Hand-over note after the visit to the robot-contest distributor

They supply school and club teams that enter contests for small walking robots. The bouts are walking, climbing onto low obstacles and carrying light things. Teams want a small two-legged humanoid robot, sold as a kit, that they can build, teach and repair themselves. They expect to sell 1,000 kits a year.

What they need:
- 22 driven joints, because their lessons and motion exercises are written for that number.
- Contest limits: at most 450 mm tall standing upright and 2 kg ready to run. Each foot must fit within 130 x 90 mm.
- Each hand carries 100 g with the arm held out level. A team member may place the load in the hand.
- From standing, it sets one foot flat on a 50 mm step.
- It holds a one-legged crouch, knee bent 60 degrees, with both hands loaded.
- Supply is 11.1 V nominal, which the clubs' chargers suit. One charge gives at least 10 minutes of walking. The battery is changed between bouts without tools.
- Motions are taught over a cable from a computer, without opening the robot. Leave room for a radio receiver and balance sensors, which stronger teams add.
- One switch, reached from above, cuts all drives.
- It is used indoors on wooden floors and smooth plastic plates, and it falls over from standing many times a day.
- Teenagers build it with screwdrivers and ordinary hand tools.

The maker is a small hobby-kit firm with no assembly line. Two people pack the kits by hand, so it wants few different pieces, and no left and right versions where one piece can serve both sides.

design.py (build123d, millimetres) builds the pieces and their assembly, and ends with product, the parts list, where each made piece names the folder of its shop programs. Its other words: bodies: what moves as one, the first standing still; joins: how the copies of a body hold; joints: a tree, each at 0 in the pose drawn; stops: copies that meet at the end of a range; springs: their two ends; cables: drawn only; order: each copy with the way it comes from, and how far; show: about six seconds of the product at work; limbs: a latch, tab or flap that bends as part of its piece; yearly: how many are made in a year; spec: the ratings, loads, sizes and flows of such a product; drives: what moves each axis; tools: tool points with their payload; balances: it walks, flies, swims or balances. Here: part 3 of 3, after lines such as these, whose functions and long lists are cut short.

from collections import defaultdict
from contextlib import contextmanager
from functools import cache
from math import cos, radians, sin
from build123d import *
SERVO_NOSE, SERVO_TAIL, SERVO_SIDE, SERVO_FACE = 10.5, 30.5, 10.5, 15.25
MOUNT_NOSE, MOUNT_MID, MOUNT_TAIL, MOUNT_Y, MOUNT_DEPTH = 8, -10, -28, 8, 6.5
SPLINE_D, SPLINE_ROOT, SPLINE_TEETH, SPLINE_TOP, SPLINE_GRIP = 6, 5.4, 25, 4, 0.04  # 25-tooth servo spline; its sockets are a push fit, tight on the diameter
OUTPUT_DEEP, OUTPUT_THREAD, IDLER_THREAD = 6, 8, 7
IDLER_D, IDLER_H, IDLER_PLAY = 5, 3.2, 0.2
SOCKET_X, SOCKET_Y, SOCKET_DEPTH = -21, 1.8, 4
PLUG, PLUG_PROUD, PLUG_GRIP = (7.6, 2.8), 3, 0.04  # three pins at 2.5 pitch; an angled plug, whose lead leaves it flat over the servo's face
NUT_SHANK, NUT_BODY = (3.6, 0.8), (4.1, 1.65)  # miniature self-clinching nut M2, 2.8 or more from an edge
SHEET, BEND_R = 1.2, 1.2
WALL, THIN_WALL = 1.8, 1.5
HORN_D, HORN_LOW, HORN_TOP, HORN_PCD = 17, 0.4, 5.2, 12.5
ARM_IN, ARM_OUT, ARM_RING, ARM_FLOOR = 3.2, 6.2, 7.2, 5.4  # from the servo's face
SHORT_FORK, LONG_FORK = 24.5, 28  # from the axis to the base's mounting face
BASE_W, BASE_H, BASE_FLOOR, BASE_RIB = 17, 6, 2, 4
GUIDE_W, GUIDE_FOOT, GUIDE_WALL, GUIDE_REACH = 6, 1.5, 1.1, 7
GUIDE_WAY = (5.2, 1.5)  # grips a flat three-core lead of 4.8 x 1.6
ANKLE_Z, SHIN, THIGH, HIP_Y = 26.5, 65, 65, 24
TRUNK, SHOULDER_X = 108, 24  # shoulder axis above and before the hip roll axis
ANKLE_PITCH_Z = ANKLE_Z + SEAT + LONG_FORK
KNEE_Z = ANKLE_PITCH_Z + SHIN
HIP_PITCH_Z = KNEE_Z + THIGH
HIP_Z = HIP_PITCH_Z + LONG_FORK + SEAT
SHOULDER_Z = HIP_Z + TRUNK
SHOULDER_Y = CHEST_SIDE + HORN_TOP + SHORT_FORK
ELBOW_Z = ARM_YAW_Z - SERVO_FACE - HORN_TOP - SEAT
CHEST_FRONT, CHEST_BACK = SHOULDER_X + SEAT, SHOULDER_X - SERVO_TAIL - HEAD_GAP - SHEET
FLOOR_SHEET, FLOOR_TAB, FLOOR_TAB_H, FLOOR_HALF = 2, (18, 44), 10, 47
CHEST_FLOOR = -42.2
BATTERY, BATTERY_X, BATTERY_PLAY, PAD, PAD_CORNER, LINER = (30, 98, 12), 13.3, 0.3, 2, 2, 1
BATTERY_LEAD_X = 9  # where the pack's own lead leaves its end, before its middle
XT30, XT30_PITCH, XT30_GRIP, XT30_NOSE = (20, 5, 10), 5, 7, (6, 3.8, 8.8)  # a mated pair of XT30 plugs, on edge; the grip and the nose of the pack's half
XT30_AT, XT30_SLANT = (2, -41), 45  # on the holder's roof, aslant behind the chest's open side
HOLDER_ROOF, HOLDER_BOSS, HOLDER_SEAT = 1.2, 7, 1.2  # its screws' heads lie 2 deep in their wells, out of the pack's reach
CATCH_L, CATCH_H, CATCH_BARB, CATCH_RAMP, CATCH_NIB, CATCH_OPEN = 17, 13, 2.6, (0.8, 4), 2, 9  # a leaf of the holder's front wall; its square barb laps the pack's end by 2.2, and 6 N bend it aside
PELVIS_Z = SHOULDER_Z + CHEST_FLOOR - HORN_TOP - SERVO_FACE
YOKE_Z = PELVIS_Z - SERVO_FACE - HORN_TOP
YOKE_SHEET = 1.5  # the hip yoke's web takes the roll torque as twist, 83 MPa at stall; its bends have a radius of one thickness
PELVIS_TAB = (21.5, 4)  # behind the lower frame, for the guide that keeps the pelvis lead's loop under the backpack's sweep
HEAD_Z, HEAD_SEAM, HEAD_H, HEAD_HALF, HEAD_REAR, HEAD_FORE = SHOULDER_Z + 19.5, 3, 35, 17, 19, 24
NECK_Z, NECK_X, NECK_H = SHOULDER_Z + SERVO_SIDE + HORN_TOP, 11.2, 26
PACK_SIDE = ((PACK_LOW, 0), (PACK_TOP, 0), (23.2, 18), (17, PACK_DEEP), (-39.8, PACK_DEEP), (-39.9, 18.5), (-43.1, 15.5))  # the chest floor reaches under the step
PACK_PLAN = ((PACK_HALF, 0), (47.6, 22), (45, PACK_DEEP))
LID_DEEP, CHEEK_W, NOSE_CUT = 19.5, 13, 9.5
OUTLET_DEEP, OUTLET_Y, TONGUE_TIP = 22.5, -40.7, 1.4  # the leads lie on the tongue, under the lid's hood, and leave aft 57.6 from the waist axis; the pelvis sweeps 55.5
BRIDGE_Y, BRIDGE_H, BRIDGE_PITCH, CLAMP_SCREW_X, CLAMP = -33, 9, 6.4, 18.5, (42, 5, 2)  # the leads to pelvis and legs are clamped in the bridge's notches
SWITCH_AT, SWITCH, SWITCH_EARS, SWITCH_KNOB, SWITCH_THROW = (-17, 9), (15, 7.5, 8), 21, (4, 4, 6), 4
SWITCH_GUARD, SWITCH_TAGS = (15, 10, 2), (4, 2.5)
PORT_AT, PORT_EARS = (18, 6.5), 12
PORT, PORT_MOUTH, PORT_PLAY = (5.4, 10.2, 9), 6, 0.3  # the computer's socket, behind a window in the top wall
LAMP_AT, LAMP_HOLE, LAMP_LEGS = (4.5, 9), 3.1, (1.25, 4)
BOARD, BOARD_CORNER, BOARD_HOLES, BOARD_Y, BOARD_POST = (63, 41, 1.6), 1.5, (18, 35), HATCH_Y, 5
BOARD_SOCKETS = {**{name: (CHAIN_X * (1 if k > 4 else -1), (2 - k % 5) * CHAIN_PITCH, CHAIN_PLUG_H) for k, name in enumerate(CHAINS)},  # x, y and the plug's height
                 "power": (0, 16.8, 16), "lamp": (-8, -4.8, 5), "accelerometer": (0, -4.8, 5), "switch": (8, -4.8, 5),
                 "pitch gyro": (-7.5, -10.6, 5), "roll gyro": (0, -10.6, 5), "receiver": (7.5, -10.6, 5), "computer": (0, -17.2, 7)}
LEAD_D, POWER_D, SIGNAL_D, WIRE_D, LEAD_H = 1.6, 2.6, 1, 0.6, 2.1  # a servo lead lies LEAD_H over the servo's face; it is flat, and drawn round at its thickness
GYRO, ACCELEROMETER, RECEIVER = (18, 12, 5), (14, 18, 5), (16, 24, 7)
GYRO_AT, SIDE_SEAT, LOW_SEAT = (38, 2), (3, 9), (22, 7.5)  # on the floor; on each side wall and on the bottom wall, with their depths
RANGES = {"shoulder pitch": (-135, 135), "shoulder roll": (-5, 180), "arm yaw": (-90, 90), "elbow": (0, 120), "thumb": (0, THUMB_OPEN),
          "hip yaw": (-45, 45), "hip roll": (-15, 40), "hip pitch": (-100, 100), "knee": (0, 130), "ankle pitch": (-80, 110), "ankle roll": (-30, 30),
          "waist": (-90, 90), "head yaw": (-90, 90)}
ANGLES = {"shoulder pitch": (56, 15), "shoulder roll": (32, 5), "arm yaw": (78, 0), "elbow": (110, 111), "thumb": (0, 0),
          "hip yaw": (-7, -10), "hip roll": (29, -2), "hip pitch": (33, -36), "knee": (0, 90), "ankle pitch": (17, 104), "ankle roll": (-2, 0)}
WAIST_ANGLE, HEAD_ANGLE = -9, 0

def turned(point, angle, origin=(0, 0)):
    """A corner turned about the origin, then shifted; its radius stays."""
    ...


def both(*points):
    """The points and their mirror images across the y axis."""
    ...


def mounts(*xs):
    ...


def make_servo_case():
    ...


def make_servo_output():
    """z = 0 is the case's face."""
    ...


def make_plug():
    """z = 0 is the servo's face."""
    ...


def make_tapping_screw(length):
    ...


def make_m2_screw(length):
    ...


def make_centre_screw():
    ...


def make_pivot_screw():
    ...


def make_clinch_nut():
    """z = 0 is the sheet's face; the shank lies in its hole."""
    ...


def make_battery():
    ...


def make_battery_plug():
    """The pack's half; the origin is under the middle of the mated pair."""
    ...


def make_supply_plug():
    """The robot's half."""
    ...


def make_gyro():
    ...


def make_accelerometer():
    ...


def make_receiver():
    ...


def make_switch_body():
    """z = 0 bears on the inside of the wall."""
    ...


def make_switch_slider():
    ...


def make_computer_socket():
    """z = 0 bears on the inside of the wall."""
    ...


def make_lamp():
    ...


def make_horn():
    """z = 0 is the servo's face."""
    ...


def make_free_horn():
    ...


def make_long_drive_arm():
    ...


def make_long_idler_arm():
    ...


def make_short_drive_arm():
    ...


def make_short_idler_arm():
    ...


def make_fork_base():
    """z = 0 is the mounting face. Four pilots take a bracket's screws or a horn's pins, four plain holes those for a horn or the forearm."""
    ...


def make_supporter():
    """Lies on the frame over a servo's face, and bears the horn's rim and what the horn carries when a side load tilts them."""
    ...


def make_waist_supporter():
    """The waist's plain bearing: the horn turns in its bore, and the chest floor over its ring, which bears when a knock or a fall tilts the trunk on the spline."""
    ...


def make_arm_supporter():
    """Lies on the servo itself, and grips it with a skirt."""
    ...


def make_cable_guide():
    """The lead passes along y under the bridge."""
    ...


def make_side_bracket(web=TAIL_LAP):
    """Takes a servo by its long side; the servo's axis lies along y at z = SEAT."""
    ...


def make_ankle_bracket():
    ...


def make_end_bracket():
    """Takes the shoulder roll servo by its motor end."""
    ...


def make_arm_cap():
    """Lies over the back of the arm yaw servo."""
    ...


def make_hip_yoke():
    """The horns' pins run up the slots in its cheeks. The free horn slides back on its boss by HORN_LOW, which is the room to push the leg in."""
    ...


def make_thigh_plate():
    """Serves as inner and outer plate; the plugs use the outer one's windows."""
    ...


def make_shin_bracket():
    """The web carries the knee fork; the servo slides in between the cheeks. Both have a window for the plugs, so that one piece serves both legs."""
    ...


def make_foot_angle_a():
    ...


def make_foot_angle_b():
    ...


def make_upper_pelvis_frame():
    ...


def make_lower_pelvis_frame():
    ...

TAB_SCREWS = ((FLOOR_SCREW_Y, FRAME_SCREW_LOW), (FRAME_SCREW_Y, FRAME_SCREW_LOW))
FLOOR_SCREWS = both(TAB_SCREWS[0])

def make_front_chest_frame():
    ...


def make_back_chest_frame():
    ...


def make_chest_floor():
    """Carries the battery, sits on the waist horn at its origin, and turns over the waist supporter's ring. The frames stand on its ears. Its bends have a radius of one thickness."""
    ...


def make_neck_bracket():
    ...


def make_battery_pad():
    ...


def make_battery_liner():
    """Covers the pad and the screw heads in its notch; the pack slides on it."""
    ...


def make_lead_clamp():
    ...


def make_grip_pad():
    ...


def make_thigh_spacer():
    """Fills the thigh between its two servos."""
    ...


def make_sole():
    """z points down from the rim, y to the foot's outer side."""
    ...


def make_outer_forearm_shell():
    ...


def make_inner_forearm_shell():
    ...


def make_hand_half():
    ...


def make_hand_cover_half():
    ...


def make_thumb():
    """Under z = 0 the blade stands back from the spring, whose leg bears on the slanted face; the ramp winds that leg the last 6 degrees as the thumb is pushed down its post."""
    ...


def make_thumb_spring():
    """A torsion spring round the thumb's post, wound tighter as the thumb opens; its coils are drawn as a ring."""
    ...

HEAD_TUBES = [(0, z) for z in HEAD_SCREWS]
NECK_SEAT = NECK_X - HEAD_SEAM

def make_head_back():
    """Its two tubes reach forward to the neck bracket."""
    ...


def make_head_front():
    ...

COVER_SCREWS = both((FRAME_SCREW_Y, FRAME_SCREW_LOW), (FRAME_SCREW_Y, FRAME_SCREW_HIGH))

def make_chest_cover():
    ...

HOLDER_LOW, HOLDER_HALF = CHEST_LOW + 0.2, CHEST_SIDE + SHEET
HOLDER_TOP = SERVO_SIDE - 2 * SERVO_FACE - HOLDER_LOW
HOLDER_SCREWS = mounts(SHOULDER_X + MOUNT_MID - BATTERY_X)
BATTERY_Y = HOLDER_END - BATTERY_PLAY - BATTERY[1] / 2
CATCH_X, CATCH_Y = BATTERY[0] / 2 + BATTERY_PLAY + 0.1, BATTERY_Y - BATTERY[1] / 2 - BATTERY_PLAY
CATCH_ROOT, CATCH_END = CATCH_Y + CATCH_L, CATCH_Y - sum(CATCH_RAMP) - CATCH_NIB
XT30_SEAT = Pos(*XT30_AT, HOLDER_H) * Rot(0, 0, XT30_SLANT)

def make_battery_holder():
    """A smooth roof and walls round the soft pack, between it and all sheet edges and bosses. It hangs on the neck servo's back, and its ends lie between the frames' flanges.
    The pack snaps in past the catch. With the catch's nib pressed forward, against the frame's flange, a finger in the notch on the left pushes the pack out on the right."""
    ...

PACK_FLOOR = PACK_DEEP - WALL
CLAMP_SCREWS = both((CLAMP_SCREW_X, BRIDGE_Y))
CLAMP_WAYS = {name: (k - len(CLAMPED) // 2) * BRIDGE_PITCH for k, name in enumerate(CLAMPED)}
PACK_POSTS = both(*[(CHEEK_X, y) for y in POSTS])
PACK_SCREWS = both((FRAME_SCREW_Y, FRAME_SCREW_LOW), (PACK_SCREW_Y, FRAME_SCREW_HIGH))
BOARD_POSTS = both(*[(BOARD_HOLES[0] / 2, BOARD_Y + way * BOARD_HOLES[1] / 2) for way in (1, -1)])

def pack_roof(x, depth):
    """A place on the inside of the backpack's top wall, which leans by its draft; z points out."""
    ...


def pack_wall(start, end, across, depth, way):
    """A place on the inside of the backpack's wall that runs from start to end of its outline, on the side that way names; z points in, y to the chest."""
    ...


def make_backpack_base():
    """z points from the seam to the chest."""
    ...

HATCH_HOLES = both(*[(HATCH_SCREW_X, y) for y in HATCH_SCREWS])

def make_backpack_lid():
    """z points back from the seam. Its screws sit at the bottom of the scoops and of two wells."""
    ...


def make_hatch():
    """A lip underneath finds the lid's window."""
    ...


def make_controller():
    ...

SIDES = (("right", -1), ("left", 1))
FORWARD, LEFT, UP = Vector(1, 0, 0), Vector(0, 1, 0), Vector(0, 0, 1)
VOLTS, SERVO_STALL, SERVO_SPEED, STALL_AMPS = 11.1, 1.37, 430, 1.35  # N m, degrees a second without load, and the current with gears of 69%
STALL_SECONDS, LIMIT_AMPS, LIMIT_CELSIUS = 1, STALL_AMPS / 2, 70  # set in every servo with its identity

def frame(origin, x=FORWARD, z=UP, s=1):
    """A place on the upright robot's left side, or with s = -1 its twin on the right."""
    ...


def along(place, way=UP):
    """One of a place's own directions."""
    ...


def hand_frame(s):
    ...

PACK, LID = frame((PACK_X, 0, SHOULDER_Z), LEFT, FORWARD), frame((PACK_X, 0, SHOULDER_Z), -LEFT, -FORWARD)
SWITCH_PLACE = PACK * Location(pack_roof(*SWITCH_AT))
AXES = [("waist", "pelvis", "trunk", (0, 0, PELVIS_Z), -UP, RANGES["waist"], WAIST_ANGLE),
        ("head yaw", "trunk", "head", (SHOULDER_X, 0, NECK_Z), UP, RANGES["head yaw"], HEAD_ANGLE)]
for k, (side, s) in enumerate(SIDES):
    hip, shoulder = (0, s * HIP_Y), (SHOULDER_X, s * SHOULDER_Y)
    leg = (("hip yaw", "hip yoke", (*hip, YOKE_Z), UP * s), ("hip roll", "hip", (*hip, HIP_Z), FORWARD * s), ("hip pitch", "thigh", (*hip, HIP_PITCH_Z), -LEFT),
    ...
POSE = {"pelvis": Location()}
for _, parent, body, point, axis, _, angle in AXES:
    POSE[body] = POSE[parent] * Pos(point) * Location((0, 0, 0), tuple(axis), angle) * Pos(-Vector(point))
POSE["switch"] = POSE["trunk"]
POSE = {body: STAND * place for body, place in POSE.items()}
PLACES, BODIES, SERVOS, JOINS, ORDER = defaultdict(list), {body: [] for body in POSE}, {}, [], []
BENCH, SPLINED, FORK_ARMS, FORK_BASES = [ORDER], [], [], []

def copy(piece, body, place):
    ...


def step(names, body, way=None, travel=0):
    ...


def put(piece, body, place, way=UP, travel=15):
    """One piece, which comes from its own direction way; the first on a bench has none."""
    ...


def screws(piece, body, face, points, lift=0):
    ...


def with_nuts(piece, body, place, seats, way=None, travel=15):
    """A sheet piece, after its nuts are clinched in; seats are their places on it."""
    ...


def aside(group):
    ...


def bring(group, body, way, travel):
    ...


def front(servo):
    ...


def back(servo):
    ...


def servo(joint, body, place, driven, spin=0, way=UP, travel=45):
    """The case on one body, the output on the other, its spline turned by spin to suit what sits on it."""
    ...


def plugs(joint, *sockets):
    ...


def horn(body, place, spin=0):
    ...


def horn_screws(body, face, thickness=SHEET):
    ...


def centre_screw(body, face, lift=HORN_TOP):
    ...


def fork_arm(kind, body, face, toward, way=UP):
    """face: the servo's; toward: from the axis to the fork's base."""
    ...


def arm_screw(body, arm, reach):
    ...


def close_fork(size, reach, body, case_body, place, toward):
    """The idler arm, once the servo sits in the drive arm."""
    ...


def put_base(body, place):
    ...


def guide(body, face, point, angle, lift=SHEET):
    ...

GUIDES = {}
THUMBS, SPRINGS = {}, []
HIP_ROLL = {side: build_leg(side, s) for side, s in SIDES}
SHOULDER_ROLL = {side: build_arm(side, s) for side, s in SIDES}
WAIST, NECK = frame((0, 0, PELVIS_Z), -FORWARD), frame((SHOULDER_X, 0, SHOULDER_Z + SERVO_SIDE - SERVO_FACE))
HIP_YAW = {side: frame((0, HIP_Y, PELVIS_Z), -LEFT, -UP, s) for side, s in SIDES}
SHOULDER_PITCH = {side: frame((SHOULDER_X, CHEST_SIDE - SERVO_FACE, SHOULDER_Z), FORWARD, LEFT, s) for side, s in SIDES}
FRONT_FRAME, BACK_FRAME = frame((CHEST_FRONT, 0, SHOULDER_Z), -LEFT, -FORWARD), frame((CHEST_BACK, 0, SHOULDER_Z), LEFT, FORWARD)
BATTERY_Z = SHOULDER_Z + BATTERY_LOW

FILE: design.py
with aside("chest"):
    with_nuts("Back chest frame", "trunk", BACK_FRAME, [Pos(*point, SHEET) for point in PACK_SCREWS[2:]])
    servo("head yaw", "trunk", NECK, "head", way=FORWARD)
    screws("Tapping screw 2x6", "trunk", front(NECK), mounts(MOUNT_TAIL), SHEET)
    plugs("head yaw", -1)
    for side, s in SIDES:
        with aside(f"{side} shoulder servo"):
            servo(f"{side} shoulder pitch", "trunk", SHOULDER_PITCH[side], f"{side} shoulder")
            plugs(f"{side} shoulder pitch", 1, -1)
        bring(f"{side} shoulder servo", "trunk", -UP, 45)
    with_nuts("Front chest frame", "trunk", FRONT_FRAME, [Pos(*point, SHEET) for point in COVER_SCREWS[2:]], -UP)
    HOLDER = frame((BATTERY_X, 0, SHOULDER_Z + HOLDER_LOW))
    holder = put("Battery holder", "trunk", HOLDER, -UP, 30)
    screws("Tapping screw 2x6", "trunk", HOLDER * Pos(0, 0, HOLDER_TOP) * Rot(180, 0, 0), HOLDER_SCREWS, HOLDER_SEAT)
    screws("Tapping screw 2x6", "trunk", front(NECK), mounts(MOUNT_NOSE), SHEET)
    for side, s in SIDES:
        face = front(SHOULDER_PITCH[side])
        put("Supporter", "trunk", face * Pos(0, 0, SHEET))
        screws("Tapping screw 2x8", "trunk", face, mounts(MOUNT_NOSE, MOUNT_TAIL), SHEET + WALL)

with aside("backpack"):
    pack = put("Backpack base", "trunk", PACK)
    switch = [copy("Switch body", "trunk", SWITCH_PLACE), copy("Switch slider", "switch", SWITCH_PLACE * Pos(SWITCH_THROW / 2, 0))]
    step(switch, "trunk", -UP, 8)
    screws("Screw M2x4", "trunk", SWITCH_PLACE, both((SWITCH_EARS / 2, 0)), WALL)
    PORT_PLACE = PACK * Location(pack_roof(*PORT_AT))
    put("Computer socket", "trunk", PORT_PLACE, -UP, 8)
    screws("Screw M2x4", "trunk", PORT_PLACE, both((PORT_EARS / 2, 0)), WALL)
    LAMP = PACK * Pos(pack_roof(*LAMP_AT).origin) * Rot(-90, 0, 0) * Pos(0, 0, -1.02)
    JOINS.append([put("Power lamp", "trunk", LAMP, -UP, 6), pack, "glue"])
    PACK_INSIDE = LID * Pos(0, 0, -PACK_FLOOR)
    # The roll gyro's base faces forward and the pitch gyro's sideways; the accelerometer lies level, against the step, and reads fore-and-aft and sideways
    SENSORS = {"Roll gyro": PACK_INSIDE * Pos(-GYRO_AT[0], GYRO_AT[1]) * Rot(0, 0, 90), "Pitch gyro": PACK * Location(pack_wall(*PACK_PLAN[:2], *SIDE_SEAT, (1, 0))),
               "Receiver": PACK * Location(pack_wall(*PACK_PLAN[:2], *SIDE_SEAT, (-1, 0))) * Rot(0, 0, 90),
               "Accelerometer": PACK * Location(pack_wall(PACK_SIDE[0], PACK_SIDE[-1], *LOW_SEAT, (0, -1))) * Rot(0, 0, 90)}
    for name, place in SENSORS.items():
        step([unit := copy(name.replace("Roll g", "G").replace("Pitch g", "G"), "trunk", place)], "trunk", -FORWARD, 30)
        JOINS.append([unit, pack, "glue"])  # by double-sided tape, which isn't drawn

put("Upper pelvis frame", "pelvis", frame((0, 0, PELVIS_Z + SERVO_FACE)))
servo("waist", "pelvis", WAIST, "trunk", way=-UP)
put("Waist supporter", "pelvis", front(WAIST) * Pos(0, 0, SHEET))
screws("Tapping screw 2x8", "pelvis", front(WAIST), mounts(MOUNT_NOSE, MOUNT_TAIL), SHEET + WALL)
for side, s in SIDES:
    servo(f"{side} hip yaw", "pelvis", HIP_YAW[side], f"{side} hip yoke")
    screws("Tapping screw 2x6", "pelvis", back(HIP_YAW[side]), mounts(MOUNT_NOSE, MOUNT_TAIL), SHEET)
    plugs(f"{side} hip yaw", *((1, -1) if s < 0 else [1]))
lower_frame = frame((0, 0, PELVIS_Z - SERVO_FACE - SHEET))
with_nuts("Lower pelvis frame", "pelvis", lower_frame, [frame((-PELVIS_TAB[0], 0, 0), FORWARD, -UP)], -UP)
screws("Tapping screw 2x6", "pelvis", back(WAIST), mounts(MOUNT_NOSE, MOUNT_TAIL), SHEET)
screws("Screw M2x5", "pelvis", guide("pelvis", lower_frame, (-PELVIS_TAB[0], 0), 0), [(0, 0)], GUIDE_FOOT)
plugs("waist", 1, -1)
for side, s in SIDES:
    face, yoke = front(HIP_YAW[side]), f"{side} hip yoke"
    put("Supporter", "pelvis", face * Pos(0, 0, SHEET))
    screws("Tapping screw 2x8", "pelvis", face, mounts(MOUNT_NOSE, MOUNT_TAIL), SHEET + WALL)
    horn(yoke, HIP_YAW[side])
    put("Hip yoke", yoke, frame((0, s * HIP_Y, YOKE_Z), FORWARD, -UP))
    horn_screws(yoke, face, YOKE_SHEET)
    centre_screw(yoke, face)
horn("trunk", WAIST)
floor_nuts = [frame((x + (SHEET + FLOOR_SHEET) * way, y, z - CHEST_FLOOR), UP, FORWARD * way) for x, way in ((CHEST_FRONT, -1), (CHEST_BACK, 1)) for y, z in both(*TAB_SCREWS)]
floor = with_nuts("Chest floor", "trunk", frame((0, 0, SHOULDER_Z + CHEST_FLOOR)), floor_nuts)
horn_screws("trunk", front(WAIST), FLOOR_SHEET)
centre_screw("trunk", front(WAIST))
JOINS.append([foam := put("Battery pad", "trunk", frame((BATTERY_X, 0, BATTERY_Z - LINER - PAD))), floor, "glue"])
JOINS.append([put("Battery liner", "trunk", frame((BATTERY_X, 0, BATTERY_Z - LINER))), foam, "glue"])
bring("chest", "trunk", UP, 30)
for sheet in (FRONT_FRAME, BACK_FRAME):
    screws("Screw M2x6", "trunk", sheet * Rot(0, 180, 0), FLOOR_SCREWS)
bring("backpack", "trunk", -FORWARD, 30)
screws("Screw M2x8", "trunk", PACK_INSIDE, PACK_SCREWS[:2])
screws("Screw M2x5", "trunk", PACK_INSIDE, PACK_SCREWS[2:])
CONTROLLER = PACK_INSIDE * Pos(0, BOARD_Y, BOARD_POST)
put("Controller", "trunk", CONTROLLER, travel=30)
screws("Tapping screw 2x6", "trunk", PACK_INSIDE, BOARD_POSTS, BOARD_POST + BOARD[2])
BATTERY_PLACE, BATTERY_PLUG = frame((BATTERY_X, BATTERY_Y, BATTERY_Z)), HOLDER * XT30_SEAT
put("Battery", "trunk", BATTERY_PLACE, -LEFT, 110)
ORDER[-1]["aside"] = {"battery catch": tuple(along(POSE["trunk"], FORWARD * (CATCH_BARB - BATTERY_PLAY)))}  # the pack's nose bends it, and it springs back behind the pack's end
with aside("battery plugs"):
    supply = put("Supply plug", "trunk", BATTERY_PLUG)
    JOINS.append([put("Battery plug", "trunk", BATTERY_PLUG, -FORWARD, 8), supply, "press"])  # it holds by its sprung contacts and pulls out by hand
bring("battery plugs", "trunk", along(BATTERY_PLUG, -FORWARD), 15)
JOINS.append([supply, holder, "snap"])
COVER = frame((CHEST_FRONT, 0, SHOULDER_Z), LEFT, FORWARD)
put("Chest cover", "trunk", COVER)
screws("Screw M2x8", "trunk", COVER, COVER_SCREWS[:2], WALL)
screws("Screw M2x5", "trunk", COVER, COVER_SCREWS[2:], WALL)

horn("head", NECK)
put("Neck bracket", "head", frame((SHOULDER_X, 0, NECK_Z)))
horn_screws("head", front(NECK))
centre_screw("head", front(NECK))
HEAD = frame((SHOULDER_X + HEAD_SEAM, 0, HEAD_Z), -LEFT, -FORWARD)
put("Head front", "head", HEAD * Rot(0, 180, 0))
put("Head back", "head", HEAD, travel=12)
screws("Tapping screw 2x8", "head", HEAD, HEAD_TUBES, SHEET - NECK_SEAT + WALL)

for side, s in SIDES:
    shoulder, face, roll = f"{side} shoulder", front(SHOULDER_PITCH[side]), SHOULDER_ROLL[side]
    horn(shoulder, SHOULDER_PITCH[side])
    put_base(shoulder, face * Pos(0, 0, HORN_TOP) * Rot(0, 0, 90))
    horn_screws(shoulder, face, BASE_FLOOR)
    centre_screw(shoulder, face)
    arm_screw(shoulder, fork_arm("Short drive arm", shoulder, front(roll), LEFT * -s), SHORT_FORK)
    bring(f"{side} arm", shoulder, -FORWARD, 6)
    centre_screw(shoulder, front(roll), ARM_FLOOR)
    close_fork("Short", SHORT_FORK, shoulder, f"{side} upper arm", roll, LEFT * -s)
for side, s in SIDES:
    yoke, roll = f"{side} hip yoke", HIP_ROLL[side]
    bring(f"{side} leg", yoke, -UP, 40)
    horn_screws(yoke, front(roll), YOKE_SHEET)
    centre_screw(yoke, front(roll))
    horn_screws(yoke, back(roll), YOKE_SHEET)

put("Lead clamp", "trunk", LID * Pos(0, BRIDGE_Y, BRIDGE_H))
screws("Tapping screw 2x8", "trunk", LID, CLAMP_SCREWS, BRIDGE_H + CLAMP[2])
put("Backpack lid", "trunk", LID, travel=25)
screws("Tapping screw 2x8", "trunk", LID, PACK_POSTS, WALL)
put("Hatch", "trunk", LID * Pos(0, 0, LID_DEEP))
screws("Tapping screw 2x8", "trunk", LID, HATCH_HOLES, LID_DEEP + WALL)

# Horns and drive arms are pushed tight onto their splines, and all arms into their bases
for name, face in SPLINED:
    JOINS.extend([name, output, "press"] for _, output, _, place in SERVOS.values() if (front(place).position - face.position).length < 1)
JOINS.extend([arm, base, "press"] for arm, body in FORK_ARMS for base, link in FORK_BASES if link == body)

# ---------------------------------------------------------------- leads

CABLES = []
ORIGINS = {"trunk": (0, 0, SHOULDER_Z), "pelvis": (0, 0, PELVIS_Z), "hip": (0, HIP_Y, HIP_Z), "thigh": (0, HIP_Y, HIP_PITCH_Z), "shin": (0, HIP_Y, KNEE_Z), "ankle": (0, HIP_Y, ANKLE_PITCH_Z),
           "upper arm": (SHOULDER_X, SHOULDER_Y, SHOULDER_Z), "elbow block": (SHOULDER_X, SHOULDER_Y, ELBOW_Z)}

# Where each lead lies on the links that it passes: from the link's origin, with y outward. Each loop is longer than its lead drawn taut with its joints at the ends of their ranges.
RUNS = {
    "hip to clamp": {"trunk": ((-48, 28, -15), (-51, 17, -15))},
    "knee to clamp": {"trunk": ((-41, 20, -17), (-44, 10, -22))},
    "pelvis to clamp": {"trunk": ((-40, 21, -11), (-44, 5, -19))},
    "right hip loop": {"trunk": ((-64, 13, -45), (-63, 13, -68), (-60, 26, -94)), "pelvis": ((-37, 20, -27),), "hip": ((-31, 23, 33), (-21, 29, 27))},
    "left hip loop": {"trunk": ((-64, 13, -45), (-62, 19, -66), (-65, 17, -84)), "pelvis": ((-37, 14, -46),), "hip": ((-23, 17, 21), (-21, 23, 17))},
    "right knee loop": {"trunk": ((-64, 6, -45), (-65, 4, -72), (-68, 7, -123)), "hip": ((-34, 37, -13),), "thigh": ((-6, 33, 3), (0, 21, -18))},
    "left knee loop": {"trunk": ((-64, 6, -45), (-64, 9, -77), (-68, 26, -117)), "hip": ((-41, 45, -22),), "thigh": ((-7, 35, -3), (1, 21, -17))},
    "pelvis loop": {"trunk": ((-66, 0, -48), (-62, 1, -65)), "pelvis": ((-47, 11, -24), (-23, 14, -17))},
    "pelvis back": {"pelvis": ((-16, 16, -11), (-21, 44, 6), (-15, 45, 17))},
    "right hip pitch": {"hip": ((-19, 22, -14), (-20, 24, -27)), "thigh": ((-19, 25, -4), (-14, 20, -17))},
    "left hip pitch": {"hip": ((-18, 25, -13), (-14, 40, -24)), "thigh": ((-8, 33, -1), (-12, 20, -16))},
    "right knee pivot": {"thigh": ((27, 25, -60), (25, 37, -70)), "shin": ((20, 35, -17), (28, 21, -27))},
    "left knee pivot": {"thigh": ((22, 21, -61), (20, 30, -71)), "shin": ((20, 33, -17), (28, 21, -27))},
    "shin": {"shin": ((-3, 19, -29), (-8, 18, -35), (-6, 18, -41))},
    "right ankle pivot": {"shin": ((16, 22, -50), (11, 30, -56)), "ankle": ((-14, 28, -9), (-19, 23, -28))},
    "left ankle pivot": {"shin": ((16, 22, -48), (13, 33, -54)), "ankle": ((-11, 30, -8), (-18, 23, -28))},
    "shoulder pitch": {"trunk": ((-42, 31, 0), (-38, 42, -12), (-11, 39, -18), (1, 21, -16))},
    "right shoulder loop": {"trunk": ((4, 19, 13), (5, 28, 22), (3, 49, 23), (-6, 64, 7)), "upper arm": ((-34, -11, 6), (-24, -16, -15))},
    "left shoulder loop": {"trunk": ((4, 18, 12), (7, 27, 23), (5, 48, 27), (-6, 64, 17)), "upper arm": ((-33, -13, 7), (-22, -14, -16))},
    "arm yaw": {"upper arm": ((-20, 19, -19), (-27, 19, -28))},
    "elbow": {"trunk": ((-43, 31, -9), (-35, 37, -18), (-9, 40, -16))},
    "right elbow loop": {"trunk": ((-1, 51, -14),), "upper arm": ((-14, 10, 18), (3, 25, 10), (13, 20, -6), (-1, 15, -27))},
    "left elbow loop": {"trunk": ((-3, 51, -16),), "upper arm": ((-37, -12, -2), (-39, 2, 11), (-28, 12, 14), (-12, 16, -6), (-6, 15, -24))},
    "right yaw loop": {"upper arm": ((-5, 18, -55), (-2, 31, -60), (9, 35, -61)), "elbow block": ((-26, 22, 18),)},
    "left yaw loop": {"upper arm": ((-1, 17, -55), (4, 29, -66), (-5, 35, -70)), "elbow block": ((-19, 24, 13),)},
    "head": {"trunk": ((-44, 32, -15), (-35, 44, -23), (-9, 36, -21), (1, 19, -21))},
    "waist": {"pelvis": ((16, 41, 16), (19, 34, 1), (20, 17, -17))},
    "battery minus": {"trunk": ((25, 21, -21), (13, 14, -22), (-3, 28, -21), (-12, 37, -21), (-34, 39, -21), (-51, 26, -10), (-48, 7, 2))},
    "battery plus": {"trunk": ((25, 19, -16), (13, 13, -17), (-1, 27, -15), (-11, 37, -14), (-28, 36, -13), (-49, 20, -4), (-48, 5, 7))},
    "switch in": {"trunk": ((-27, 13, 6), (-30, 9, -10))},
    "switch out": {"trunk": ((-27, 20, 6), (-31, 12, -10))},
    "lamp plus": {"trunk": ((-32, 9, -9), (-28, 7, 7))},
    "lamp minus": {"trunk": ((-30, 10, -7), (-27, 9, 4))},
    "computer": {"trunk": ((-31, 16, 2), (-37, 9, -18), (-32, 0, -26))},
    "Receiver": {"trunk": ((-49, 33, 3), (-48, 17, 0), (-31, 8, -18))},
    "Accelerometer": {"trunk": ((-40, 21, -37), (-44, 21, -28), (-35, 4, -15))},
    "Roll gyro": {"trunk": ((-27, 35, 8), (-37, 23, 5), (-35, 7, -13), (-29, 1, -19))},
    "Pitch gyro": {"trunk": ((-46, 36, 8), (-48, 20, 1), (-35, 9, -16))},
}


def via(body, place, s, *stations):
    """Stations of a lead, (x, y, z) or with a heading after it, in a place's own coordinates; s = -1 mirrors them for the right side."""
    place = POSE[body] * place
    return [(body, (place * Pos(x, s * y, z)).position, along(place, Vector(way[0], s * way[1], way[2])) if way else None) for x, y, z, *way in stations]


def run(name, s):
    """The stations of a run; s = -1 on the right side."""
    side = "left" if s > 0 else "right"
    return [station for link, points in RUNS[name].items() for station in via(link if link in POSE else f"{side} {link}", frame(ORIGINS[link], s=s), s, *points)]


def on_servo(joint, s, *stations):
    """Stations over a servo's back: x to its nose, z out of its face."""
    _, _, body, place = SERVOS[joint]
    return via(body, back(place), s, *stations)


def plug(joint, s, socket):
    """Where a lead leaves a servo's angled plug, away from the other socket."""
    return on_servo(joint, s, (SOCKET_X, socket * (SOCKET_Y + PLUG[1] / 2), LEAD_H, 0, socket, 0))


def socket(name, shift=0):
    """Where a lead leaves its plug on the controller."""
    x, y, height = BOARD_SOCKETS[name]
    return via("trunk", CONTROLLER, 1, (x + shift, y, BOARD[2] + height, 0, 0, 1))


def through_guide(body, way):
    return via(body, GUIDES[body], 1, *[(GUIDE_REACH, end * way * GUIDE_W / 2, GUIDE_WAY[1] / 2, 0, way, 0) for end in (-1, 1)])


def through_outlet(name):
    """Down under the clamp, round a quarter bend, then aft along the tongue."""
    x, height, edge = CLAMP_WAYS[name], BRIDGE_H - GUIDE_WAY[1] / 2, BRIDGE_Y - CLAMP[1] / 2
    radius = edge - OUTLET_Y
    quarter = [(x, *turned((0, -radius), angle, (edge, height + radius)), 0, *turned((-1, 0), angle)) for angle in (0, -30, -60, -90)]
    return via("trunk", LID, 1, (x, edge + CLAMP[1], height, 0, -1, 0), *quarter, (x, OUTLET_Y, OUTLET_DEEP, 0, 0, 1))


def hairpin(start, end):
    """The half circle between two leads that leave the same way, the second further on."""
    (body, near, way), (_, far, _) = *start, *end
    near += way * (far - near).dot(way)
    middle, arm = (near + far) / 2, (near - far) / 2
    return [(body, middle + arm * cos(t) + way * arm.length * sin(t), way * cos(t) - arm.normalized() * sin(t)) for t in map(radians, range(0, 180, 30))]


def lead(stations, end, d=LEAD_D, cores=3, finish="black rubber"):
    """The lead runs through its stations, and into the plug or tag that end leaves."""
    (body, point, way), = end
    stations, through = [*stations, (body, point, -way)], []
    for k, (body, point, way) in enumerate(stations):
        if way is None:
            way = (point - stations[k - 1][1]).normalized() + (stations[k + 1][1] - point).normalized()
        through.append([body, tuple(point), tuple(way.normalized())])
    CABLES.append({"d": d, "cores": cores, "finish": finish, "through": through})


for side, s in SIDES:
    hip_roll, hip_pitch, knee, ankle_pitch, ankle_roll, pitch, roll, yaw, elbow = [
        f"{side} {joint}" for joint in ("hip roll", "hip pitch", "knee", "ankle pitch", "ankle roll", "shoulder pitch", "shoulder roll", "arm yaw", "elbow")]

    # A leg has a chain for the hip, and one for knee and ankle; both loop behind the hip
    lead(socket(f"{side} hip") + run("hip to clamp", s) + through_outlet(f"{side} hip") + run(f"{side} hip loop", s), plug(hip_roll, s, 1))
    lead(plug(hip_roll, s, -1) + run(hip_pitch, s), plug(hip_pitch, s, -1))
    lead(socket(knee) + run("knee to clamp", s) + through_outlet(knee) + run(f"{knee} loop", s) + through_guide(f"{side} thigh", s), plug(knee, s, 1))
    lead(plug(knee, s, -1) + run(f"{knee} pivot", s) + through_guide(f"{side} shin", -s) + run("shin", s), plug(ankle_pitch, s, 1))
    lead(plug(ankle_pitch, s, -1) + run(f"{side} ankle pivot", s), plug(ankle_roll, s, 1))

    # An arm has a chain for the shoulder and a lead of its own for the elbow
    lead(socket(f"{side} shoulder") + run("shoulder pitch", s), plug(pitch, s, -1))
    lead(plug(pitch, s, 1) + run(f"{side} shoulder loop", s), plug(roll, s, -1))
    lead(plug(roll, s, 1) + run("arm yaw", s), plug(yaw, s, 1))
    lead(socket(elbow) + run("elbow", s) + run(f"{elbow} loop", s) + through_guide(f"{side} upper arm", s) + run(f"{side} yaw loop", s), plug(elbow, s, -1))

    # The pelvis chain runs on from the right hip yaw servo over the waist servo to the left one
    lead(plug(f"{side} hip yaw", s, 1) + run("waist", s), plug("waist", s, 1))
lead(socket("pelvis") + run("pelvis to clamp", -1) + through_outlet("pelvis") + run("pelvis loop", 1) + through_guide("pelvis", -1) + run("pelvis back", -1), plug("right hip yaw", -1, -1))
lead(socket("head") + run("head", 1), plug("head yaw", 1, -1))

# Battery, switch, lamp, computer socket, receiver and sensors
for way, pole, finish in ((-1, "plus", "red rubber"), (1, "minus", "black rubber")):
    outer, inner = [via("trunk", BATTERY_PLUG, 1, (end * XT30[0] / 2, 0, (XT30[2] - way * XT30_PITCH) / 2, end, 0, 0)) for end in (-1, 1)]
    cell = via("trunk", BATTERY_PLACE, 1, (BATTERY_LEAD_X, -BATTERY[1] / 2, (BATTERY[2] - way * XT30_PITCH) / 2, *turned((-1, 0), XT30_SLANT), 0))
    lead(cell + hairpin(cell, outer), outer, POWER_D, 1, finish)
    lead(inner + run(f"battery {pole}", -1), socket("power", way * XT30_PITCH / 2), POWER_D, 1, finish)  # its loop in the chest lets the whole pair come out of the open side
    leg = via("trunk", LAMP, 1, (-way * LAMP_LEGS[0], 0, -LAMP_LEGS[1], 0, 0, -1))
    lead(socket("lamp", way * WIRE_D) + run(f"lamp {pole}", 1), leg, WIRE_D, 1, finish)
for way, name in ((1, "switch in"), (-1, "switch out")):
    tag = via("trunk", SWITCH_PLACE, 1, (way * SWITCH_TAGS[0], 0, -SWITCH[2] - SWITCH_TAGS[1], 0, 0, -1))
    lead(tag + run(name, -1), socket("switch", -way * WIRE_D), WIRE_D, 1, "red rubber")
lead(via("trunk", PORT_PLACE, 1, (0, 0, -PORT[2], 0, 0, -1)) + run("computer", 1), socket("computer"), SIGNAL_D)
for name, s, start in (("Receiver", -1, (-RECEIVER[0] / 2, 6, RECEIVER[2] / 2, -1, 0, 0)), ("Accelerometer", 1, (-ACCELEROMETER[0] / 2, -2, ACCELEROMETER[2] / 2, -1, 0, 0)),
                       ("Roll gyro", 1, (6, 0, GYRO[2], 0, 0, 1)), ("Pitch gyro", 1, (-5, -GYRO[1] / 2, GYRO[2] / 2, 0, -1, 0))):
    lead(via("trunk", SENSORS[name], 1, start) + run(name, s), socket(name.lower()), SIGNAL_D, 4 if name == "Accelerometer" else 3)


def placed(piece, shape):
    return [place * shape for place in PLACES[piece]]


if __name__ == "__main__":
    assembly = Compound(children=[
        *placed("Servo case", make_servo_case()),  # Servo case
        *placed("Servo output", make_servo_output()),  # Servo output
        *placed("Lead plug", make_plug()),  # Lead plug
        *placed("Horn", make_horn()),  # Horn
        *placed("Free horn", make_free_horn()),  # Free horn
        *placed("Long drive arm", make_long_drive_arm()),  # Long drive arm
        *placed("Long idler arm", make_long_idler_arm()),  # Long idler arm
        *placed("Short drive arm", make_short_drive_arm()),  # Short drive arm
        *placed("Short idler arm", make_short_idler_arm()),  # Short idler arm
        *placed("Fork base", make_fork_base()),  # Fork base
        *placed("Supporter", make_supporter()),  # Supporter
        *placed("Arm supporter", make_arm_supporter()),  # Arm supporter
        *placed("Waist supporter", make_waist_supporter()),  # Waist supporter
        *placed("Cable guide", make_cable_guide()),  # Cable guide
        *placed("Side bracket", make_side_bracket()),  # Side bracket
        *placed("Ankle bracket", make_ankle_bracket()),  # Ankle bracket
        *placed("End bracket", make_end_bracket()),  # End bracket
        *placed("Arm cap", make_arm_cap()),  # Arm cap
        *placed("Hip yoke", make_hip_yoke()),  # Hip yoke
        *placed("Thigh plate", make_thigh_plate()),  # Thigh plate
        *placed("Thigh spacer", make_thigh_spacer()),  # Thigh spacer
        *placed("Shin bracket", make_shin_bracket()),  # Shin bracket
        *placed("Foot angle A", make_foot_angle_a()),  # Foot angle A
        *placed("Foot angle B", make_foot_angle_b()),  # Foot angle B
        *placed("Sole", make_sole()),  # Sole
        *placed("Grip pad", make_grip_pad()),  # Grip pad
        *placed("Upper pelvis frame", make_upper_pelvis_frame()),  # Upper pelvis frame
        *placed("Lower pelvis frame", make_lower_pelvis_frame()),  # Lower pelvis frame
        *placed("Front chest frame", make_front_chest_frame()),  # Front chest frame
        *placed("Back chest frame", make_back_chest_frame()),  # Back chest frame
        *placed("Chest floor", make_chest_floor()),  # Chest floor
        *placed("Chest cover", make_chest_cover()),  # Chest cover
        *placed("Battery pad", make_battery_pad()),  # Battery pad
        *placed("Battery liner", make_battery_liner()),  # Battery liner
        *placed("Battery holder", make_battery_holder()),  # Battery holder
        *placed("Battery", make_battery()),  # Battery
        *placed("Battery plug", make_battery_plug()),  # Battery plug
        *placed("Supply plug", make_supply_plug()),  # Supply plug
        *placed("Backpack base", make_backpack_base()),  # Backpack base
        *placed("Backpack lid", make_backpack_lid()),  # Backpack lid
        *placed("Hatch", make_hatch()),  # Hatch
        *placed("Lead clamp", make_lead_clamp()),  # Lead clamp
        *placed("Controller", make_controller()),  # Controller
        *placed("Switch body", make_switch_body()),  # Switch body
        *placed("Switch slider", make_switch_slider()),  # Switch slider
        *placed("Computer socket", make_computer_socket()),  # Computer socket
        *placed("Power lamp", make_lamp()),  # Power lamp
        *placed("Gyro", make_gyro()),  # Gyro
        *placed("Accelerometer", make_accelerometer()),  # Accelerometer
        *placed("Receiver", make_receiver()),  # Receiver
        *placed("Neck bracket", make_neck_bracket()),  # Neck bracket
        *placed("Head front", make_head_front()),  # Head front
        *placed("Head back", make_head_back()),  # Head back
        *placed("Outer forearm shell", make_outer_forearm_shell()),  # Outer forearm shell
        *placed("Inner forearm shell", make_inner_forearm_shell()),  # Inner forearm shell
        *placed("Hand half", make_hand_half()),  # Hand half
        *placed("Hand cover half", make_hand_cover_half()),  # Hand cover half
        *placed("Thumb", make_thumb()),  # Thumb
        *placed("Thumb spring", make_thumb_spring()),  # Thumb spring
        *placed("Clinch nut", make_clinch_nut()),  # Clinch nut
        *placed("Centre screw", make_centre_screw()),  # Centre screw
        *placed("Pivot screw", make_pivot_screw()),  # Pivot screw
        *placed("Tapping screw 2x6", make_tapping_screw(6)),  # Tapping screw 2x6
        *placed("Tapping screw 2x8", make_tapping_screw(8)),  # Tapping screw 2x8
        *placed("Tapping screw 2x12", make_tapping_screw(12)),  # Tapping screw 2x12
        *placed("Tapping screw 2x16", make_tapping_screw(16)),  # Tapping screw 2x16
        *placed("Screw M2x4", make_m2_screw(4)),  # Screw M2x4
        *placed("Screw M2x5", make_m2_screw(5)),  # Screw M2x5
        *placed("Screw M2x6", make_m2_screw(6)),  # Screw M2x6
        *placed("Screw M2x8", make_m2_screw(8)),  # Screw M2x8
    ])


def made(material, finish, *names):
    return {name: {"folder": name.lower().replace(" ", "_"), "material": material, "finish": finish} for name in names}


def thread(male, d, pitch, start, end):
    return {"male": male, "d": d, "pitch": pitch, "from": start, "to": end}


def bought(what, material, finish, grams, *threads):
    return {"bought": what, "material": material, "finish": finish, "grams": grams, **({"threads": threads} if threads else {})}


SERVO = (f"serial robot servo 41 x 21 x 30.5, metal gears, 270 deg, 9 to 12 V, 1.37 N m and 1.35 A at stall, current limit set to {LIMIT_AMPS} A after {STALL_SECONDS} s, "
         f"thermal cut-out set to {LIMIT_CELSIUS} C, two sockets linked for 5 A")
SWITCH_UNIT, BATTERY_UNIT = "panel slide switch 1 A 24 V DC with detent", "LiPo battery pack 11.1 V 1000 mAh 35 C with thermistor, a 16 AWG lead and a protection board that ends the charge at 12.0 V and cuts a short circuit"
PIECES = {
    **made("PA6-GF30", "black plastic", "Horn", "Free horn", "Long drive arm", "Long idler arm", "Short drive arm", "Short idler arm", "Fork base", "Supporter", "Arm supporter", "Thigh spacer"),
    **made("PA6", "light grey plastic", "Cable guide"),
    **made("ABS", "black plastic", "Sole", "Chest cover", "Backpack base", "Backpack lid", "Hatch", "Battery holder", "Outer forearm shell", "Inner forearm shell"),
    **made("ABS", "#b4bcbe plastic", "Head front", "Head back", "Hand half", "Hand cover half", "Thumb"),
    **made("aluminium 5052-H32", "aluminium", "Side bracket", "Ankle bracket", "End bracket", "Arm cap", "Hip yoke", "Thigh plate", "Shin bracket",
           "Foot angle A", "Foot angle B", "Upper pelvis frame", "Lower pelvis frame", "Front chest frame", "Back chest frame", "Chest floor", "Neck bracket"),
    **made("acetal (POM)", "black plastic", "Lead clamp", "Waist supporter"),
    **made("spring steel", "steel", "Thumb spring"),
    **made("rubber", "black rubber", "Grip pad"),
    **made("foam", "black rubber", "Battery pad"),
    **made("PC", "black plastic", "Battery liner"),
    **made("FR4", "green", "Controller"),
    "Servo case": bought(SERVO, "PA6-GF30", "black plastic", 40.2, thread(False, 3, 0.5, (0, 0, -SERVO_FACE - IDLER_H), (0, 0, IDLER_THREAD - SERVO_FACE - IDLER_H))),
    "Servo output": bought(SERVO, "steel", "steel", 1.3, thread(False, 3, 0.5, (0, 0, SPLINE_TOP), (0, 0, SPLINE_TOP - OUTPUT_THREAD))),
    "Lead plug": bought("angled servo lead plug, 3 gold pins at 2.5 pitch, keyed, 5 A, on a 20 AWG lead", "PA6", "black plastic", 0.2),
    "Battery": bought(BATTERY_UNIT, "lithium polymer in shrink sleeve", "#23284a plastic", 78),
    "Battery plug": bought("XT30 female plug, 15 A, 30 A peak, sold on the pack's lead", "PA6", "#d9b830 plastic", 1.5),
    "Supply plug": bought("XT30 male plug, 15 A, 30 A peak, on a 16 AWG lead", "PA6", "#d9b830 plastic", 1.5),
    "Switch body": bought(SWITCH_UNIT, "steel", "zinc steel", 3, *[thread(False, 2, 0.4, (x, y, 0), (x, y, -1.5)) for x, y in both((SWITCH_EARS / 2, 0))]),
    "Switch slider": bought(SWITCH_UNIT, "PA6", "black plastic", 0.3),
    "Computer socket": bought("panel socket, 3 gold pins at 2.5 pitch, keyed, with two M2 ears, on a lead with a JST ZH plug", "PA6", "black plastic", 1,
                              *[thread(False, 2, 0.4, (x, y, 0), (x, y, -1.5)) for x, y in both((PORT_EARS / 2, 0))]),
    "Power lamp": {"bought": "LED 3", "finish": "clear"},
    "Gyro": bought("single-axis gyro sensor module 5 V, analogue, senses about the normal of its base", "ABS", "black plastic", 3),
    "Accelerometer": bought("two-axis accelerometer module 5 V, analogue, senses in the plane of its base", "ABS", "black plastic", 3),
    "Receiver": bought("2.4 GHz radio receiver module 5 V, serial", "ABS", "black plastic", 6),
    "Centre screw": {"bought": "ISO7045 M3x8"},  # with a nylon locking patch, which the name leaves out
    "Pivot screw": bought("wafer head screw M3x6 with nylon locking patch", "steel", "zinc steel", 0.7, thread(True, 3, 0.5, (0, 0, 0), (0, 0, -6))),
    "Clinch nut": bought("miniature self-clinching nut M2, self-locking", "stainless steel", "steel", 0.2, thread(False, 2, 0.4, (0, 0, NUT_BODY[1]), (0, 0, -NUT_SHANK[1]))),
    **{f"Tapping screw 2x{length}": {"bought": f"TAPPING 2x{length}"} for length in (6, 8, 12, 16)},
    "Screw M2x4": {"bought": "ISO7045 M2x4", "finish": "blackened steel"},
    **{f"Screw M2x{length}": {"bought": f"ISO7045 M2x{length}"} for length in (5, 6, 8)},
}
JOINTS = [{"name": name, "type": "hinge", "on": parent, "moves": body, "at": tuple((POSE[parent] * Pos(point)).position), "axis": tuple(along(POSE[parent], axis)), "range": [low - angle, high - angle]}
          for name, parent, body, point, axis, (low, high), angle in AXES]
FIRST = {"right hip roll": {"left hip roll": 20}, "right elbow": {"right arm yaw": -ANGLES["arm yaw"][0]}}  # one leg rolls in as the other rolls out; the elbow shuts fully facing forward
for joint in JOINTS:
    joint.update({"after": FIRST[joint["name"]]} if joint["name"] in FIRST else {})
JOINTS.append({"name": "main switch", "type": "slide", "on": "trunk", "moves": "switch", "at": tuple((POSE["trunk"] * SWITCH_PLACE).position),
               "axis": tuple(along(POSE["trunk"] * SWITCH_PLACE, -FORWARD)), "range": [0, SWITCH_THROW], "holds_by": switch})

CLIMB = ((1.1, {"head yaw": 55, "shoulder pitch": (110, 100), "shoulder roll": (20, 20), "arm yaw": (0, 20), "elbow": (30, 40)}),
         (1.1, {"head yaw": -55, "waist": 15, "hip yaw": (-7, 20), "hip roll": (29, 25), "hip pitch": (33, 10), "knee": (0, 20), "ankle pitch": (17, 10), "ankle roll": (-2, 20)}),
         (1, {"head yaw": 0, "hip pitch": (68, -20), "knee": (80, 70), "ankle pitch": (62, 60)}),
         (1, {"waist": -25, "hip yaw": (15, 0), "hip roll": (10, 10), "ankle roll": (15, -15), "shoulder pitch": (40, 35), "shoulder roll": (45, 35), "arm yaw": (30, 30), "elbow": (100, 100)}),
         (0.8, {joint: ANGLES[joint] for joint in ("hip yaw", "hip roll", "ankle roll")}),
         (1, {**ANGLES, "waist": WAIST_ANGLE}))
AS_DRAWN = {name: angle for name, *_, angle in AXES}


def move(angles):
    named = {}
    for joint, angle in angles.items():
        named.update({f"{side} {joint}": a for (side, _), a in zip(SIDES, angle)} if isinstance(angle, tuple) else {joint: angle})
    return {name: angle - AS_DRAWN[name] for name, angle in named.items() if name in SERVOS}


product = {
    "name": "Small bipedal humanoid kit robot, 22 axes",
    "yearly": 1000,
    "pieces": PIECES,
    "bodies": BODIES,
    "joins": JOINS,
    "joints": JOINTS,
    "springs": SPRINGS,
    "limbs": [{"name": "battery catch", "of": holder, "box": [(CATCH_X - CATCH_BARB - 0.2, CATCH_END - 1, -1), (CATCH_X + 2 * THIN_WALL, CATCH_ROOT, CATCH_H + 1)],
               "at": tuple((POSE["trunk"] * HOLDER * Pos(CATCH_X + THIN_WALL / 2, CATCH_ROOT, CATCH_H / 2)).position), "axis": tuple(along(POSE["trunk"])), "range": [0, CATCH_OPEN]}],
    "stops": [*[{"joint": f"{side} thumb", "at": at, "between": THUMBS[side]} for side, _ in SIDES for at in RANGES["thumb"]],
              *[{"joint": "main switch", "at": at, "between": switch} for at in (0, SWITCH_THROW)]],
    # The servo is sold by its stall torque; half of that is taken as its rating for steady work
    "drives": [{"joint": joint, "by": [case, output], "rated": SERVO_STALL / 2, "peak": SERVO_STALL, "speed": SERVO_SPEED, "brake": False} for joint, (case, output, _, _) in SERVOS.items()],
    "tools": [{"on": THUMBS[side][1], "at": tuple((POSE[f"{side} forearm"] * hand_frame(s) * Pos(22, -2)).position), "payload_kg": 0.1} for side, s in SIDES],
    "balances": True,
    # Rails. VBAT: 11.1 V from the battery (35 A at most; 12.0 V when charged, the servos' limit, which leaves it 800 mAh) through XT30 plugs (15 A, 30 A peak) and 16 AWG wire to the inlet J1,
    #   then through the switching transistors Q1 and Q2 (60 A each) and the fuse F1 (15 A) to ten servo sockets (6.5 A), each behind a 5 A fuse of its own in clips (F2 to F11). D1 and C1 take braking surges.
    #   2 to 4 A walking, 14.9 A with all 22 servos at their limit, and 29.7 A for 1 s at most with all stalled. F1 opens surely from 20 A, well inside the plugs' peak and the pack's 35 A; F2 to F11 guard a pinched lead.
    #   5 V: from the regulator U2, 60 mA, for the processor, the motion memory, the sensors, the receiver and the lamp.
    # Each servo holds its own motor, driver and potentiometer, has no brake, and guards itself: it takes 1.35 A at stall for 1 s (15 J), then falls back to 0.675 A (its rated torque, 3.7 W in the winding), and goes limp at 70 C.
    #   The processor reads each servo's current and temperature over the bus, and frees a chain that stays at its limit without moving for 3 s.
    # The three-core leads and their plugs (5 A) carry VBAT, ground and the serial bus to three servos at most; the figures are with all of them stalled:
    #   J2, J7 (4.05 A each): left and right shoulder pitch, shoulder roll, arm yaw;  J3, J8 (1.35 A each): left and right elbow
    #   J4 (1.35 A): head yaw;  J9 (4.05 A): right hip yaw, waist, left hip yaw
    #   J5, J10 (4.05 A each): left and right knee, ankle pitch, ankle roll;  J6, J11 (2.7 A each): left and right hip roll, hip pitch
    # Inputs: J12 pitch gyro, J13 roll gyro and J14 accelerometer (analogue), J15 receiver (serial). J16 feeds the power lamp; J18 is led out to the computer socket, on top beside the switch.
    # The main switch, on J17, is the stop: it holds the gates of Q1 and Q2 on, so that opening it, or a break in its lead, cuts all drives.
    # At switch-on the processor reads VBAT ahead of Q1 and Q2, to 0.1 V, and holds their gates off if it is over 12.1 V.
    "cables": CABLES,
    "order": ORDER,  # each lead is laid and plugged before its guide or clamp is screwed down, and the lid goes on over them; leads have no steps of their own
    "show": [{"move": move(angles), "seconds": seconds} for seconds, angles in CLIMB],
    "spec": {"grams": 1700, "volts": VOLTS},
}
